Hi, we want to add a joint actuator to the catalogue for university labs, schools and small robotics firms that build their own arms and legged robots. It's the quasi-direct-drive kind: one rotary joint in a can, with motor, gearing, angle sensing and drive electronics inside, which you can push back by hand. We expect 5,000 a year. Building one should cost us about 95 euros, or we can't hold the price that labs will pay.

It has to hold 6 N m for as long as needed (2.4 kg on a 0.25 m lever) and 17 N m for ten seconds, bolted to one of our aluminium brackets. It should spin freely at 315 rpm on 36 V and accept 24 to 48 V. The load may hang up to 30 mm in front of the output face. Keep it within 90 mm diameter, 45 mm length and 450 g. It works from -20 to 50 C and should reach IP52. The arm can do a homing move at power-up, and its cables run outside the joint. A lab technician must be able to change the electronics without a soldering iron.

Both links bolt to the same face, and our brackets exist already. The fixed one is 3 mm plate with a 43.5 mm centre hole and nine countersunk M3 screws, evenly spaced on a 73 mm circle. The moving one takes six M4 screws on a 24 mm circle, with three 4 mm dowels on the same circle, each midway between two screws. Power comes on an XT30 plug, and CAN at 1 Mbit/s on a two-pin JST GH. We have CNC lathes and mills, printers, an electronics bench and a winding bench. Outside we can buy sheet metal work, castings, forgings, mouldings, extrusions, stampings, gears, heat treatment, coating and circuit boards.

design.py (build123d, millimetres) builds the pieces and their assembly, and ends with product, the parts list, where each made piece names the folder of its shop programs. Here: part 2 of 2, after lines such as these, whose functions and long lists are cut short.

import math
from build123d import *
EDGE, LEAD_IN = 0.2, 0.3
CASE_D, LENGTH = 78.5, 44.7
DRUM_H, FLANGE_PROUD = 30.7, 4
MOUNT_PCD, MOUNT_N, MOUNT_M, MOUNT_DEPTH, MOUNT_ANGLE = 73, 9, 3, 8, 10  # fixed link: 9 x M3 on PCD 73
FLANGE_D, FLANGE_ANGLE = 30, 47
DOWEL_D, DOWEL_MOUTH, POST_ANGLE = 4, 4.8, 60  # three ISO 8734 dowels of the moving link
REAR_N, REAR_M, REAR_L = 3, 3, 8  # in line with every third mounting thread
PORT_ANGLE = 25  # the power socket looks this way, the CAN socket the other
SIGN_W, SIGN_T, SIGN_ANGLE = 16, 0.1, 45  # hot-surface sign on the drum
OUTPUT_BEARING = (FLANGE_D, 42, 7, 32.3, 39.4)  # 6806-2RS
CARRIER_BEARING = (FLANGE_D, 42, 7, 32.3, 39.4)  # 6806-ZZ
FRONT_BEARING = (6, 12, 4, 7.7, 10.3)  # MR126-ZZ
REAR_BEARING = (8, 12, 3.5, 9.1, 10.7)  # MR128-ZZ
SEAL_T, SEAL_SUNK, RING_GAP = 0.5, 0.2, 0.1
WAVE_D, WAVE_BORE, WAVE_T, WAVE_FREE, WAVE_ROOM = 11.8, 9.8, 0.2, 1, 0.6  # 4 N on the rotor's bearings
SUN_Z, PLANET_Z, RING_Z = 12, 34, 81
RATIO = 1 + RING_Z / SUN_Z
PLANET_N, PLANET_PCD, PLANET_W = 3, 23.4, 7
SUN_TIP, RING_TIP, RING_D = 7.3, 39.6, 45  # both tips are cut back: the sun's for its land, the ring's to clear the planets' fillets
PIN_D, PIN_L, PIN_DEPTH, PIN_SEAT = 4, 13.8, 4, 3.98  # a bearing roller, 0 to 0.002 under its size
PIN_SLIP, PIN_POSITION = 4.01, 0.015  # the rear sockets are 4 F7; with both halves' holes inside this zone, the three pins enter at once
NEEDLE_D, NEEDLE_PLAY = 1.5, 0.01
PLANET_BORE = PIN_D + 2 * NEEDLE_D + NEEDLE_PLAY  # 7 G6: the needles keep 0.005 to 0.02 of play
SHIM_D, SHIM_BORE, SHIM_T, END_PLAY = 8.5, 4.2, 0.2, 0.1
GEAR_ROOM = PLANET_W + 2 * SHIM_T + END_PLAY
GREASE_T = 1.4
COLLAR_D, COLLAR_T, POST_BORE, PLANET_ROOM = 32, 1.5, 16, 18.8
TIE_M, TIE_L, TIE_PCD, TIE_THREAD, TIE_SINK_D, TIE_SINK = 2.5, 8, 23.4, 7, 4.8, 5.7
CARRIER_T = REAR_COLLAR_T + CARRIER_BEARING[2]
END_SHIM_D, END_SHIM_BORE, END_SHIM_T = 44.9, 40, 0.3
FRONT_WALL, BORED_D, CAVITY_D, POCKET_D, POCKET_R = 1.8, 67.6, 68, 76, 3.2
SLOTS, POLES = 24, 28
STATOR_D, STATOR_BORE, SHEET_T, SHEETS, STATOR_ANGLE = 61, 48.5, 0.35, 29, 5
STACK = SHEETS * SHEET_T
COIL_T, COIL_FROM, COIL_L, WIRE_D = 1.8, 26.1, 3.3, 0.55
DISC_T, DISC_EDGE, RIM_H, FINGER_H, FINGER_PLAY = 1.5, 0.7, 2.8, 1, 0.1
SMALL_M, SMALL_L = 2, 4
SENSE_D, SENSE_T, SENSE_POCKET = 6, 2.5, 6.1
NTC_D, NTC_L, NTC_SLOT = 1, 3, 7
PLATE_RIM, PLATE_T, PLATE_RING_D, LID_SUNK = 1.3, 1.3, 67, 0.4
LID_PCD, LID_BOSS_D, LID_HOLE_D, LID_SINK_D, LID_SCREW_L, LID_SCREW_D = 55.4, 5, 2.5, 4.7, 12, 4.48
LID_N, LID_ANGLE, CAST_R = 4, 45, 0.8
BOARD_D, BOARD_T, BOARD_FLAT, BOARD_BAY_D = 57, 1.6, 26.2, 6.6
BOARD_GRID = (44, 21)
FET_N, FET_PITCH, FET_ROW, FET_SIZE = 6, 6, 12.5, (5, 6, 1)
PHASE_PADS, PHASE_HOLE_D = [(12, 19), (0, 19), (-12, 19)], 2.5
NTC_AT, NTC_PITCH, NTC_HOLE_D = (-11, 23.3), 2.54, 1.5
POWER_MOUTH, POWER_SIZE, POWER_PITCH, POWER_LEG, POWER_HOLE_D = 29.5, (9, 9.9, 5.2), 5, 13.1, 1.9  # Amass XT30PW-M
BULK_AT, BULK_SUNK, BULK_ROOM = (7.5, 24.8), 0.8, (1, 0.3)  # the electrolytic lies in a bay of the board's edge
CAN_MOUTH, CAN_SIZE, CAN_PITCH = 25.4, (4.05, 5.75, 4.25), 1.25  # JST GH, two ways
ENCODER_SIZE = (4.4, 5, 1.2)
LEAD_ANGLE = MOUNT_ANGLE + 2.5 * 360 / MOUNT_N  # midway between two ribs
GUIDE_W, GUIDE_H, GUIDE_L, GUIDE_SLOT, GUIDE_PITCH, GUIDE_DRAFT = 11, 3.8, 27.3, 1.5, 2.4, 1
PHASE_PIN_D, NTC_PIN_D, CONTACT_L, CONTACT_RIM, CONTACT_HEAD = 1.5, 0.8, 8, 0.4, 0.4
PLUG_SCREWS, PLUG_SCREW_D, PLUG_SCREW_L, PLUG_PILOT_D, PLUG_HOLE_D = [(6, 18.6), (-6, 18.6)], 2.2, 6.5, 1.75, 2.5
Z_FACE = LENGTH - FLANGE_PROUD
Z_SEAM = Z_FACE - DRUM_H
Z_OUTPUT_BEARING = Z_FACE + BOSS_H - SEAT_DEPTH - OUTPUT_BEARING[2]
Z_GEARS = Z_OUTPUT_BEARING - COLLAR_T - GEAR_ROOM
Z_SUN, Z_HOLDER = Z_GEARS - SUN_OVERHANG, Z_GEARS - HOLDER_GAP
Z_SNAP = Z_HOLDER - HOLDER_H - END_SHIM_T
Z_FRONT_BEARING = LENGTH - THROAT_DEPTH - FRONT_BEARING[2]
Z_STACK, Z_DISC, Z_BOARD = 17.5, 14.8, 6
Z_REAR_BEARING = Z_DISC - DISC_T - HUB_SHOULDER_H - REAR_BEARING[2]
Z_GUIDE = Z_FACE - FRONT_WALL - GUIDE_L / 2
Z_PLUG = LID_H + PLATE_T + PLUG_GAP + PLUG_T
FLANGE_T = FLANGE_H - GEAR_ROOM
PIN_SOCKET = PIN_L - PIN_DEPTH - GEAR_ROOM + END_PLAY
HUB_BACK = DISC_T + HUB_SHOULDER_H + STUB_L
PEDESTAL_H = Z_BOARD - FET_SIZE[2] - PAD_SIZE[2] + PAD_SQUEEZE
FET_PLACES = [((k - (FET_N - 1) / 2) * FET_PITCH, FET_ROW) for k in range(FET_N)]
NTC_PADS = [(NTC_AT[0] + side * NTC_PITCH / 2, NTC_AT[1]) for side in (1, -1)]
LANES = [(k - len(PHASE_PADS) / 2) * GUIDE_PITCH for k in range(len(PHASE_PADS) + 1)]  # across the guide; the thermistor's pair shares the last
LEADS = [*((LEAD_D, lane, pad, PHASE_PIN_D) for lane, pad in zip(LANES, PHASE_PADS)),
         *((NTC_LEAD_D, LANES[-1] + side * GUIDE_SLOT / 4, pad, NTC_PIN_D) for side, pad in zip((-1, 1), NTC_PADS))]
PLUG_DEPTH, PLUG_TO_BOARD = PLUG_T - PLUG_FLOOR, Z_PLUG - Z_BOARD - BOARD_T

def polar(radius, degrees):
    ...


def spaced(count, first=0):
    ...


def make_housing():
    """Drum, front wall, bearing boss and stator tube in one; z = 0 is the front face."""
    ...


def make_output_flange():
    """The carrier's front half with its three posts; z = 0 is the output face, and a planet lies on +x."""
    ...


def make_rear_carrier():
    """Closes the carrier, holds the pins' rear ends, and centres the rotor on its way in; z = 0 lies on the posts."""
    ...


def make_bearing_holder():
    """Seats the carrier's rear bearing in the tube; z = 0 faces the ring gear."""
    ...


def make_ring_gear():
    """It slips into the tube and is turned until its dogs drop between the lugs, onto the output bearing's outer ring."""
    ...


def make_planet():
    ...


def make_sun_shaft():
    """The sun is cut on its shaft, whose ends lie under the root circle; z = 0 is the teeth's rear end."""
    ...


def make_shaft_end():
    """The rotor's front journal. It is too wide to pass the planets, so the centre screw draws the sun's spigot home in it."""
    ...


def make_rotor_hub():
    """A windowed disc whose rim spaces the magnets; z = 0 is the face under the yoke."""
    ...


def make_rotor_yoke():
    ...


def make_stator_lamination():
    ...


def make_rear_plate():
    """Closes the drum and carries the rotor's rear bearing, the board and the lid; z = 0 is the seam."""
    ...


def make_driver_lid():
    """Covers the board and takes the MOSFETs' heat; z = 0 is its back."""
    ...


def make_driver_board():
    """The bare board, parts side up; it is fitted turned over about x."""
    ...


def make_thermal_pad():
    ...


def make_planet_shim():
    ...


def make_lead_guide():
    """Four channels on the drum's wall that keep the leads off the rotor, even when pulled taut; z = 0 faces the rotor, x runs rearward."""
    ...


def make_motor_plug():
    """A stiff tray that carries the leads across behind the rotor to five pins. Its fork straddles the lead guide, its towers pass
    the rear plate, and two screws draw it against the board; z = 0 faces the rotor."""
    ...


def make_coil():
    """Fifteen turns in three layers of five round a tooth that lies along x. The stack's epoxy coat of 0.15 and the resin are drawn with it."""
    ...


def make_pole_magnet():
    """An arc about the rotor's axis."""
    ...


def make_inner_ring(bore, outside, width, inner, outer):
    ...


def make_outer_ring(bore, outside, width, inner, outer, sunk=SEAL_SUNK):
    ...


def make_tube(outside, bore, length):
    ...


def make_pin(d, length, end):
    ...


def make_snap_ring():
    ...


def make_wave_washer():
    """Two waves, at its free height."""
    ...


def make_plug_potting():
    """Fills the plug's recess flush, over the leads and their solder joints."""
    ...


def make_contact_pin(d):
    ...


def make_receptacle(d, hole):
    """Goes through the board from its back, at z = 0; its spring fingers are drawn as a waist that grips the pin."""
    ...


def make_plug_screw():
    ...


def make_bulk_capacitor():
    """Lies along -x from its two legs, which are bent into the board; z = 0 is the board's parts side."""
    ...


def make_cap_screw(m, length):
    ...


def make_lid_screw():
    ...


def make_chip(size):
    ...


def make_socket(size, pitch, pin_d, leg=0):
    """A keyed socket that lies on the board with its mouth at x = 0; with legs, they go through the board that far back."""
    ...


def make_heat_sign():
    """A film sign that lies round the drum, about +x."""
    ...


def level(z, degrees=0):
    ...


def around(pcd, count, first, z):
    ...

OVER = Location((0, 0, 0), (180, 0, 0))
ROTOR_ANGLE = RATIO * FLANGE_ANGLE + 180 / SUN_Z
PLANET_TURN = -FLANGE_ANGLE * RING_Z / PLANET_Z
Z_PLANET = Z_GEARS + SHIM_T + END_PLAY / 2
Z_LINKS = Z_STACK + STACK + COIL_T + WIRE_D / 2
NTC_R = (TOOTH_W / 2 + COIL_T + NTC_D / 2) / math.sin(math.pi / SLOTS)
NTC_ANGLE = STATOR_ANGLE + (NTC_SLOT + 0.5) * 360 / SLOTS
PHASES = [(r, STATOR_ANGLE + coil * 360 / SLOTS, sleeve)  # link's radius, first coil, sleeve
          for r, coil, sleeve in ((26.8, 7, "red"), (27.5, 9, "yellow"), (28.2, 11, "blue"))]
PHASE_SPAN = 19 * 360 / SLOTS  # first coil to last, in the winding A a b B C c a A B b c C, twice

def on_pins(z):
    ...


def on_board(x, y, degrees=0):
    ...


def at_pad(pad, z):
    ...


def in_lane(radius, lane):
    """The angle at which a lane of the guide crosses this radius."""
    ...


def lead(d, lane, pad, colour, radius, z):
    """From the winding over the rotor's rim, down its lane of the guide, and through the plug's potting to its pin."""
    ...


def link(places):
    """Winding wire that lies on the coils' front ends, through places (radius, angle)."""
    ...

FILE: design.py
def pin_hole_tolerances(z):
    """A carrier half's three pin holes, placed from the face where the halves meet and from its bearing journal."""
    return {"features": [{"at": [*polar(PLANET_PCD / 2, a), z], "size": "H7", "position": PIN_POSITION, "ra": 0.8} for a in spaced(PLANET_N)]}


def copies(name, count, first=1):
    return [f"{name}-{k}" for k in range(first, first + count)]


def from_rear(names, travel=45):
    return {"put": names, "from": [0, 0, -1], "travel": travel}


def from_front(names, travel=45):
    return {"put": names, "from": [0, 0, 1], "travel": travel}


def rings(name):
    return [f"{name} inner ring-1", f"{name} outer ring-1"]


if __name__ == "__main__":
    lamination, coil, magnet, planet, shim = make_stator_lamination(), make_coil(), make_pole_magnet(), make_planet(), make_planet_shim()
    rear_screw, tie_screw = make_cap_screw(REAR_M, REAR_L), make_cap_screw(TIE_M, TIE_L)
    small_screw, lid_screw = make_cap_screw(SMALL_M, SMALL_L), make_lid_screw()
    planet_pin, mosfet, plug_screw = make_pin(PIN_D, PIN_L, 0.4), make_chip(FET_SIZE), make_plug_screw()
    seal = make_tube(OUTPUT_BEARING[4], OUTPUT_BEARING[3] + RING_GAP, SEAL_T)
    cage = make_tube(PLANET_BORE, PLANET_BORE - 2 * NEEDLE_D, PLANET_W)
    phase_pin, signal_pin = make_contact_pin(PHASE_PIN_D), make_contact_pin(NTC_PIN_D)
    phase_socket, signal_socket = make_receptacle(PHASE_PIN_D, PHASE_HOLE_D), make_receptacle(NTC_PIN_D, NTC_HOLE_D)
    assembly = Compound(children=[
        level(Z_FACE) * make_housing(),  # Housing-1
        level(Z_OUTPUT_BEARING) * make_outer_ring(*OUTPUT_BEARING, SEAL_SUNK + SEAL_T),  # Output bearing outer ring-1
        level(Z_OUTPUT_BEARING) * make_inner_ring(*OUTPUT_BEARING),  # Output bearing inner ring-1
        *[level(Z_OUTPUT_BEARING + z) * seal for z in (SEAL_SUNK, OUTPUT_BEARING[2] - SEAL_SUNK - SEAL_T)],  # Output bearing seal
        level(Z_GEARS) * make_ring_gear(),  # Ring gear-1
        level(Z_OUTPUT_BEARING - GREASE_T) * make_tube(RING_TIP, COLLAR_D + 2 * LEAD_IN, GREASE_T),  # Gear grease-1
        level(LENGTH, FLANGE_ANGLE) * make_output_flange(),  # Output flange-1
        level(Z_FRONT_BEARING) * make_outer_ring(*FRONT_BEARING),  # Front bearing outer ring-1
        level(Z_FRONT_BEARING) * make_inner_ring(*FRONT_BEARING),  # Front bearing inner ring-1
        level(Z_FRONT_BEARING) * make_shaft_end(),  # Shaft end-1
        *[place * planet_pin for place in on_pins(Z_GEARS + GEAR_ROOM + PIN_DEPTH - PIN_L)],  # Planet pin
        *[place * shim for place in on_pins(Z_GEARS + GEAR_ROOM - SHIM_T) + on_pins(Z_GEARS)],  # Planet shim
        *[place * cage for place in on_pins(Z_PLANET)],  # Needle cage
        *[place * level(0, PLANET_TURN) * planet for place in on_pins(Z_PLANET)],  # Planet
        level(Z_GEARS, FLANGE_ANGLE) * make_rear_carrier(),  # Rear carrier-1
        *[place * OVER * tie_screw for place in around(TIE_PCD, PLANET_N, FLANGE_ANGLE + POST_ANGLE, Z_GEARS - CARRIER_T + TIE_SINK)],  # Carrier screw
        level(Z_GEARS - CARRIER_T) * make_outer_ring(*CARRIER_BEARING),  # Carrier bearing outer ring-1
        level(Z_GEARS - CARRIER_T) * make_inner_ring(*CARRIER_BEARING),  # Carrier bearing inner ring-1
        level(Z_HOLDER) * make_bearing_holder(),  # Bearing holder-1
        level(Z_SNAP) * make_tube(END_SHIM_D, END_SHIM_BORE, END_SHIM_T),  # End shim-1
        level(Z_SNAP) * make_snap_ring(),  # Retaining ring-1
        *[level(Z_STACK + STACK - (k + 1) * SHEET_T, STATOR_ANGLE) * lamination for k in range(SHEETS)],  # Stator lamination
        *[place * coil for place in around(2 * COIL_FROM, SLOTS, STATOR_ANGLE, Z_STACK + STACK / 2)],  # Coil
        Location((*polar(NTC_R, NTC_ANGLE), Z_STACK + STACK - NTC_L)) * make_pin(NTC_D, NTC_L, EDGE),  # Thermistor-1
        level(Z_GUIDE, LEAD_ANGLE) * Location((POCKET_D / 2 - GUIDE_H, 0, 0), (0, 90, 0)) * make_lead_guide(),  # Lead guide-1
        level(Z_PLUG, PORT_ANGLE) * make_motor_plug(),  # Motor plug-1
        *[at_pad(pad, Z_PLUG - PLUG_DEPTH) * phase_pin for pad in PHASE_PADS],  # Phase pin
        *[at_pad(pad, Z_PLUG - PLUG_DEPTH) * signal_pin for pad in NTC_PADS],  # Signal pin
        level(Z_PLUG, PORT_ANGLE) * make_plug_potting(),  # Potting-1
        level(Z_DISC, ROTOR_ANGLE) * make_rotor_hub(),  # Rotor hub-1
        level(Z_SUN, ROTOR_ANGLE) * make_sun_shaft(),  # Sun shaft-1
        level(Z_DISC) * make_rotor_yoke(),  # Rotor yoke-1
        *[level(Z_DISC + RIM_H, a) * magnet for a in spaced(POLES, ROTOR_ANGLE)],  # Pole magnet
        level(Z_DISC - HUB_BACK) * make_pin(SENSE_D, SENSE_T, EDGE),  # Encoder magnet-1
        level(Z_FRONT_BEARING + FRONT_BEARING[2] - SMALL_M) * small_screw,  # Centre screw-1
        level(Z_SEAM, PORT_ANGLE) * make_rear_plate(),  # Rear plate-1
        level(Z_REAR_BEARING - (WAVE_ROOM + WAVE_FREE) / 2) * make_wave_washer(),  # Wave washer-1
        level(Z_REAR_BEARING) * make_outer_ring(*REAR_BEARING),  # Rear bearing outer ring-1
        level(Z_REAR_BEARING) * make_inner_ring(*REAR_BEARING),  # Rear bearing inner ring-1
        *[place * OVER * rear_screw for place in around(MOUNT_PCD, REAR_N, MOUNT_ANGLE, Z_SEAM - PLATE_RIM)],  # Rear screw
        level(Z_BOARD + BOARD_T, PORT_ANGLE) * OVER * make_driver_board(),  # Driver board-1
        level(Z_BOARD + BOARD_T, PORT_ANGLE) * make_chip(ENCODER_SIZE),  # Encoder chip-1
        *[on_board(*place) * mosfet for place in FET_PLACES],  # MOSFET
        on_board(POWER_MOUTH, 0) * make_socket(POWER_SIZE, POWER_PITCH, 2, POWER_LEG),  # Power socket-1
        on_board(-CAN_MOUTH, 0, 180) * make_socket(CAN_SIZE, CAN_PITCH, 0.4),  # CAN socket-1
        on_board(*BULK_AT) * make_bulk_capacitor(),  # Bulk capacitor-1
        *[on_board(*tuple(place.position)[:2]) * small_screw for place in GridLocations(*BOARD_GRID, 2, 2)],  # Board screw
        *[at_pad(pad, Z_BOARD + BOARD_T) * phase_socket for pad in PHASE_PADS],  # Phase socket
        *[at_pad(pad, Z_BOARD + BOARD_T) * signal_socket for pad in NTC_PADS],  # Signal socket
        *[on_board(*place) * plug_screw for place in PLUG_SCREWS],  # Plug screw
        level(0, PORT_ANGLE) * make_driver_lid(),  # Driver lid-1
        level(PEDESTAL_H, PORT_ANGLE) * Location((0, FET_ROW, 0)) * make_thermal_pad(),  # Thermal pad-1
        *[place * OVER * lid_screw for place in around(LID_PCD, LID_N, PORT_ANGLE + LID_ANGLE, (LID_SINK_D - LID_SCREW_D) / 2)],  # Lid screw
        level(Z_SEAM + (DRUM_H - SIGN_W) / 2, SIGN_ANGLE) * make_heat_sign(),  # Heat sign-1
    ])

    sheets, coils, magnets, fets = copies("Stator lamination", SHEETS), copies("Coil", SLOTS), copies("Pole magnet", POLES), copies("MOSFET", FET_N)
    pins, sockets = (copies(f"Phase {kind}", len(PHASE_PADS)) + copies(f"Signal {kind}", len(NTC_PADS)) for kind in ("pin", "socket"))
    planets = range(1, PLANET_N + 1)
    product = {
        "name": "Quasi-direct-drive joint actuator, 17 N m",
        "yearly": 5000,
        "pieces": {
            "Housing": {"folder": "housing", "material": "aluminium 6061-T6", "finish": "black anodised"},
            "Output flange": {"folder": "output_flange", "material": "aluminium 7075-T6", "finish": "black anodised"},
            "Rear carrier": {"folder": "rear_carrier", "material": "aluminium 7075-T6", "finish": "aluminium"},
            "Bearing holder": {"folder": "bearing_holder", "material": "aluminium 6061-T6", "finish": "aluminium"},
            "Ring gear": {"folder": "ring_gear", "material": "alloy steel 42CrMo4", "finish": "steel"},  # cut as sold, at 30 HRC; its flanks see 520 MPa at peak torque
            "Planet": {"folder": "planet", "material": "case-hardening steel 16MnCr5", "finish": "steel"},
            "Sun shaft": {"folder": "sun_shaft", "material": "case-hardening steel 16MnCr5", "finish": "steel"},
            "Planet shim": {"folder": "planet_shim", "material": "spring steel", "finish": "steel"},
            "Shaft end": {"folder": "shaft_end", "material": "stainless steel 303", "finish": "stainless steel"},
            "Rotor hub": {"folder": "rotor_hub", "material": "aluminium 7075-T6", "finish": "aluminium"},
            "Rotor yoke": {"folder": "rotor_yoke", "material": "mild steel S235", "finish": "zinc steel"},
            "Stator lamination": {"folder": "stator_lamination", "material": "electrical steel M270-35A", "finish": "steel"},  # insulated by its bonding varnish
            "Rear plate": {"folder": "rear_plate", "material": "aluminium A380", "finish": "black paint"},
            "Driver lid": {"folder": "driver_lid", "material": "aluminium A380", "finish": "black paint"},
            "Driver board": {"folder": "driver_board", "material": "FR4", "finish": "green plastic"},
            "Thermal pad": {"folder": "thermal_pad", "material": "silicone", "finish": "light blue rubber"},  # soft ceramic-filled gap filler, 40 Shore 00
            "Lead guide": {"folder": "lead_guide", "material": "PA6-GF30", "finish": "black plastic"},
            "Motor plug": {"folder": "motor_plug", "material": "PA6-GF30 V0", "finish": "black plastic"},
            "Output bearing outer ring": {"bought": "ball bearing 6806-2RS C3, 30 x 42 x 7", "finish": "steel", "material": "steel", "grams": 15},
            "Output bearing inner ring": {"bought": "ball bearing 6806-2RS C3, 30 x 42 x 7", "finish": "steel", "material": "steel", "grams": 8},
            "Output bearing seal": {"bought": "ball bearing 6806-2RS C3, 30 x 42 x 7", "finish": "black rubber", "material": "rubber NBR", "grams": 0.5},
            "Carrier bearing outer ring": {"bought": "ball bearing 6806-ZZ C3, 30 x 42 x 7", "finish": "steel", "material": "steel", "grams": 16},
            "Carrier bearing inner ring": {"bought": "ball bearing 6806-ZZ C3, 30 x 42 x 7", "finish": "steel", "material": "steel", "grams": 8},
            "Front bearing outer ring": {"bought": "ball bearing MR126-ZZ MC4, 6 x 12 x 4", "finish": "steel", "material": "steel", "grams": 1.2},
            "Front bearing inner ring": {"bought": "ball bearing MR126-ZZ MC4, 6 x 12 x 4", "finish": "steel", "material": "steel", "grams": 0.5},
            "Rear bearing outer ring": {"bought": "ball bearing MR128-ZZ MC5, 8 x 12 x 3.5", "finish": "steel", "material": "steel", "grams": 0.7},
            "Rear bearing inner ring": {"bought": "ball bearing MR128-ZZ MC5, 8 x 12 x 3.5", "finish": "steel", "material": "steel", "grams": 0.3},
            "Needle cage": {"bought": "needle bearing cage K 4x7x7", "finish": "steel", "material": "steel", "grams": 0.5},
            "Planet pin": {"bought": "hardened and ground roller pin DIN 5402 4x13.8 G2, 60 HRC", "finish": "steel", "material": "hardened steel", "grams": 1.4},
            # The fill is spread over teeth, needles and shims, and is drawn as one bead, simplified. The carrier's three closed bearings and the gap seal keep it in.
            "Gear grease": {"bought": "synthetic EP gear grease, NLGI 2, -40 to 150 C", "finish": "#d9b25f plastic", "material": "grease", "grams": 1},
            "Retaining ring": {"bought": "flat wire snap ring for a bore of 45, 2 x 0.8", "finish": "blackened steel", "material": "spring steel", "grams": 1.7, "flexible": True},
            # Picked from 0.1 to 0.6, in steps of 0.02, to leave the output no end play; the holder's compound cures after it is in.
            "End shim": {"bought": "shim ring 40 x 45 x 0.3", "finish": "steel", "material": "steel", "grams": 0.8},
            "Wave washer": {"bought": "wave spring washer 11.8 x 9.8 x 0.2, free height 1", "finish": "steel", "material": "spring steel", "grams": 0.05, "flexible": True},
            # The bonded stack is coated with epoxy powder of 0.4 W/mK, but for its bore, rim and seat. The winding is impregnated with filled epoxy of 0.6 W/mK.
            "Coil": {"bought": "enamelled copper winding wire 0.55, class B, 15 turns on the epoxy-coated stack, impregnated", "finish": "copper", "material": "copper", "grams": 1},
            "Thermistor": {"bought": "NTC thermistor bead 10k", "finish": "black plastic", "material": "epoxy", "grams": 0.02},
            "Pole magnet": {"bought": "NdFeB arc magnet N45SH, 10 x 5.6 x 1.5", "finish": "nickel", "material": "NdFeB", "grams": 0.63},
            "Encoder magnet": {"bought": "MAGNET 6x2.5"},  # magnetised across its diameter
            "Encoder chip": {"bought": "magnetic encoder chip AS5047D, 14 bit, 3.3 V", "finish": "black plastic", "material": "epoxy", "grams": 0.1},
            "MOSFET": {"bought": "MOSFET BSC040N10NS5, 100 V, 4 milliohm", "finish": "black plastic", "material": "epoxy", "grams": 0.1},
            "Power socket": {"bought": "board socket Amass XT30PW-M, 30 A peak", "finish": "yellow plastic", "material": "PA6", "grams": 1.5},
            "CAN socket": {"bought": "board socket JST GH SM02B-GHS-TB", "finish": "white plastic", "material": "PA6", "grams": 0.2},
            "Bulk capacitor": {"bought": "low-impedance electrolytic capacitor 47 uF 80 V, 105 C, 6.3 x 11", "finish": "black plastic", "material": "aluminium", "grams": 0.5},
            "Phase pin": {"bought": "nail-head contact pin 1.5 x 8, gold-plated", "finish": "brass", "material": "brass", "grams": 0.13},
            "Signal pin": {"bought": "nail-head contact pin 0.8 x 8, gold-plated", "finish": "brass", "material": "brass", "grams": 0.04},
            "Phase socket": {"bought": "board contact receptacle for a pin of 1.5, 15 A rated and 25 A peak", "finish": "brass", "material": "brass", "grams": 0.1},
            "Signal socket": {"bought": "board contact receptacle for a pin of 0.8, 3 A", "finish": "brass", "material": "brass", "grams": 0.04},
            "Potting": {"bought": "epoxy potting compound, 155 C", "finish": "black plastic", "material": "epoxy", "grams": 0.5},
            "Plug screw": {"bought": "TAPPING 2.2x6.5", "finish": "blackened steel"},
            "Rear screw": {"bought": "ISO4762 M3x8", "finish": "blackened steel"},
            "Carrier screw": {"bought": "ISO4762 M2.5x8", "finish": "blackened steel"},
            "Centre screw": {"bought": "ISO4762 M2x4", "finish": "blackened steel"},
            "Board screw": {"bought": "ISO4762 M2x4", "finish": "blackened steel"},
            "Lid screw": {"bought": "ISO10642 M2x12", "finish": "blackened steel"},
            # Two more lie in the box, for the bracket and its sink.
            "Heat sign": {"bought": "self-adhesive hot-surface sign ISO 7010 W017, polyester film, 16 x 16", "finish": "yellow plastic", "material": "PET", "grams": 0.04},
        },
        "bodies": {
            "case": ["Housing-1"],
            "carrier": ["Output flange-1", "Rear carrier-1", "Output bearing inner ring-1", "Carrier bearing inner ring-1", "Front bearing outer ring-1",
                        *copies("Planet pin", PLANET_N), *copies("Planet shim", 2 * PLANET_N), *copies("Carrier screw", PLANET_N)],  # the shims lie loose on the pins
            "rotor": ["Rotor hub-1", "Sun shaft-1", "Rotor yoke-1", "Encoder magnet-1", "Shaft end-1", "Centre screw-1",
                      "Front bearing inner ring-1", "Rear bearing inner ring-1", *magnets],
            **{f"planet {k}": [f"Planet-{k}", f"Needle cage-{k}"] for k in planets},  # a cage really turns at two thirds of its planet's speed
        },
        "joins": [  # every screw also has thread locker, which is not listed as a join
            ["Output bearing outer ring-1", "Housing-1", "glue"], ["Output bearing inner ring-1", "Output flange-1", "press"],
            ["Carrier bearing outer ring-1", "Bearing holder-1", "glue"], ["Carrier bearing inner ring-1", "Rear carrier-1", "press"],
            ["Front bearing outer ring-1", "Output flange-1", "glue"], ["Front bearing inner ring-1", "Shaft end-1", "press"],
            ["Rear bearing inner ring-1", "Rotor hub-1", "press"], ["Sun shaft-1", "Rotor hub-1", "press"],
            ["Ring gear-1", "Housing-1", "glue"], ["Bearing holder-1", "Housing-1", "glue"],  # retaining compound, which also fills the dogs' play
            ["Rotor yoke-1", "Rotor hub-1", "press"], ["Encoder magnet-1", "Rotor hub-1", "glue"],
            *[[f"Planet pin-{k}", "Output flange-1", "press"] for k in planets],
            *[[name, "Rotor yoke-1", "glue"] for name in magnets],
            *[[a, b, "glue"] for a, b in zip(sheets, sheets[1:])],  # bonding varnish
            *[[name, "Housing-1", "glue"] for name in sheets],  # the winding's filled epoxy, all round: its heat leaves by this seat
            *[[name, sheets[0], "tie"] for name in coils],  # wound round the whole stack and impregnated
            ["Thermistor-1", coils[NTC_SLOT], "glue"],
            ["Lead guide-1", "Housing-1", "glue"], *[[name, "Motor plug-1", "press"] for name in pins],
            ["Potting-1", "Motor plug-1", "glue"], ["Thermal pad-1", "Driver lid-1", "glue"], ["Heat sign-1", "Housing-1", "glue"],  # these stick by themselves
            *[[name, "Driver board-1", "solder"] for name in ["Encoder chip-1", "Power socket-1", "CAN socket-1", "Bulk capacitor-1", *fets, *sockets]],
        ],
        "joints": [
            {"name": "output", "type": "hinge", "on": "case", "moves": "carrier", "at": [0, 0, Z_OUTPUT_BEARING + OUTPUT_BEARING[2] / 2], "axis": [0, 0, 1]},
            {"name": "rotor", "type": "hinge", "on": "case", "moves": "rotor", "at": [0, 0, Z_REAR_BEARING + REAR_BEARING[2] / 2], "axis": [0, 0, 1]},
            *[{"name": f"planet {k}", "type": "hinge", "on": "carrier", "moves": f"planet {k}", "at": list(place.position), "axis": [0, 0, 1]}
              for k, place in zip(planets, on_pins(Z_PLANET + PLANET_W / 2))],
        ],
        "couples": [
            *[{"follows": f"planet {k}", "drive": "output", "ratio": -RING_Z / PLANET_Z, "between": [f"Planet-{k}", "Ring gear-1"], "planet": True} for k in planets],
            {"follows": "rotor", "drive": "output", "ratio": RATIO, "between": ["Sun shaft-1", "Planet-1"], "planet": True},
        ],
        # At a standstill the thermistor's phase may carry no current, so the controller also works out each phase's heat from its shunt (I2t).
        "drives": [{"joint": "output", "by": [sheets[SHEETS // 2], magnets[0]], "rated": 6, "peak": 17, "speed": 315 * 6, "brake": False}],
        "tools": [{"on": "Output flange-1", "at": [0, 0, LENGTH], "payload_kg": 2.4}],  # really at the end of a lever of 0.25 m, where it asks the rated torque
        # Rails: VBUS 36 V (24 to 48) from the power socket J1, 6 A rated and 20 A peak; 5 V 0.2 A from the converter U4; 3.3 V 0.15 A from U5.
        # Surges: D1 clamps VBUS under 78 V at 19 A; the gate driver and the electrolytic bear 80 V, and the converter, MOSFETs and ceramics 100 V.
        # Braking: the supply takes the energy back; if VBUS passes 52 V the controller shorts the winding through the low-side MOSFETs instead.
        # Motor: gate driver U2 and MOSFETs Q1 to Q6, 7 A rated and 23 A peak, by J3 to J5, the motor plug and three 0.5 mm2 PTFE leads; eight coils a phase, in star.
        # Winding thermistor: two leads to the motor plug, and by J6 and J7 to an input of the controller U1. CAN: socket J2 to the transceiver U6.
        # Encoder U3: on the board, by SPI. It reads the rotor, so the robot homes the joint after each power-up.
        # There is no brake, fan, fuse or stop button: the robot's fuse and contactor cut VBUS, and a bus timeout shuts the bridge.
        "cables": [
            *[lead(d, lane, pad, colour, r, Z_LINKS) for (d, lane, pad, _), (r, _, colour) in zip(LEADS, PHASES)],
            *[lead(d, lane, pad, "white", NTC_R, Z_STACK + STACK) for d, lane, pad, _ in LEADS[len(PHASES):]],
            *[link([(r, in_lane(r, lane))] + [(r, first + PHASE_SPAN * k / 10) for k in range(11)])  # the hops from coil to coil as one arc
              for (r, first, _), lane in zip(PHASES, LANES)],
            link([(r, first + PHASE_SPAN) for r, first, _ in PHASES]),  # star point
        ],
        "order": [
            {"put": ["Housing-1"]},
            from_rear(rings("Output bearing") + copies("Output bearing seal", 2)),
            from_rear(["Ring gear-1"]),
            from_rear(["Gear grease-1"]),  # from a nozzle; the needle cages are greased as they go on their pins
            {"group": "carrier", "steps": [
                {"put": ["Output flange-1"]}, from_rear(rings("Front bearing")), from_rear(["Shaft end-1"]), from_rear(copies("Planet pin", PLANET_N)),
                from_rear(copies("Planet shim", PLANET_N)), from_rear(copies("Needle cage", PLANET_N)), from_rear(copies("Planet", PLANET_N)),
                from_rear(copies("Planet shim", PLANET_N, PLANET_N + 1)), from_rear(["Rear carrier-1"]), from_rear(copies("Carrier screw", PLANET_N)),
                from_rear(rings("Carrier bearing"))]},
            from_rear(["@carrier"]),
            from_rear(["Bearing holder-1"]),
            from_rear(["End shim-1"]),
            from_rear(["Retaining ring-1"]),
            {"group": "stator", "steps": [
                {"put": sheets[:1]}, *[from_rear([name], 10) for name in sheets[1:]], {"put": coils, "in_place": "wound"}, from_front(["Thermistor-1"])]},
            from_rear(["@stator"]),
            from_rear(["Lead guide-1"]),
            {"group": "plug", "steps": [  # the leads are soldered to the pins before the potting; the plug then hangs along the wall, outside the rotor's way
                {"put": ["Motor plug-1"]}, from_front(pins), {"put": ["Potting-1"], "in_place": "poured"}]},
            {"group": "rotor", "steps": [
                {"put": ["Rotor hub-1"]}, from_front(["Sun shaft-1"]), from_front(["Rotor yoke-1"]), from_front(magnets),
                from_rear(rings("Rear bearing")), from_rear(["Encoder magnet-1"])]},
            from_rear(["@rotor"]),  # gripped on its yoke by three fingers between the drum's ribs, and turned into mesh
            from_rear(["@plug"]),  # it folds over on its leads
            {"group": "rear plate", "steps": [{"put": ["Rear plate-1"]}, from_front(["Wave washer-1"])]},
            from_rear(["@rear plate"]),
            from_rear(copies("Rear screw", REAR_N)),
            from_front(["Centre screw-1"]),
            {"group": "driver", "steps": [{"put": ["Driver board-1"]}, from_front(["Encoder chip-1", *sockets]),
                                          from_rear([*fets, "CAN socket-1", "Power socket-1", "Bulk capacitor-1"])]},
            from_rear(["@driver"]),
            from_rear(copies("Board screw", 4)),
            from_rear(copies("Plug screw", len(PLUG_SCREWS))),
            {"group": "lid", "steps": [{"put": ["Driver lid-1"]}, from_front(["Thermal pad-1"])]},
            from_rear(["@lid"]),
            from_rear(copies("Lid screw", LID_N)),
            {"put": ["Heat sign-1"], "from": [*polar(1, SIGN_ANGLE), 0], "travel": 20},
        ],
        "tolerances": {"Output flange": pin_hole_tolerances(PIN_DEPTH / 2 - FLANGE_T), "Rear carrier": pin_hole_tolerances(-PIN_SOCKET / 2)},
        "show": [{"move": {"output": 90}, "seconds": 1.2}, {"move": {"output": -60}, "seconds": 1.5}, {"move": {"output": 360}, "seconds": 3.3, "steady": True}],
        "part_of": "robot arm",
        "spec": {"size": [CASE_D, CASE_D, LENGTH], "grams": 411, "volts": 36, "watts": 170,
                 "ip": 52,  # of motor and gears; the board is varnished, as its sockets stand in open notches
                 "mates": [["Housing-1", "PCD 73"], ["Output flange-1", "PCD 24"]],
                 "loads": [{"joint": "output", "newton_metres": 17}]},
    }
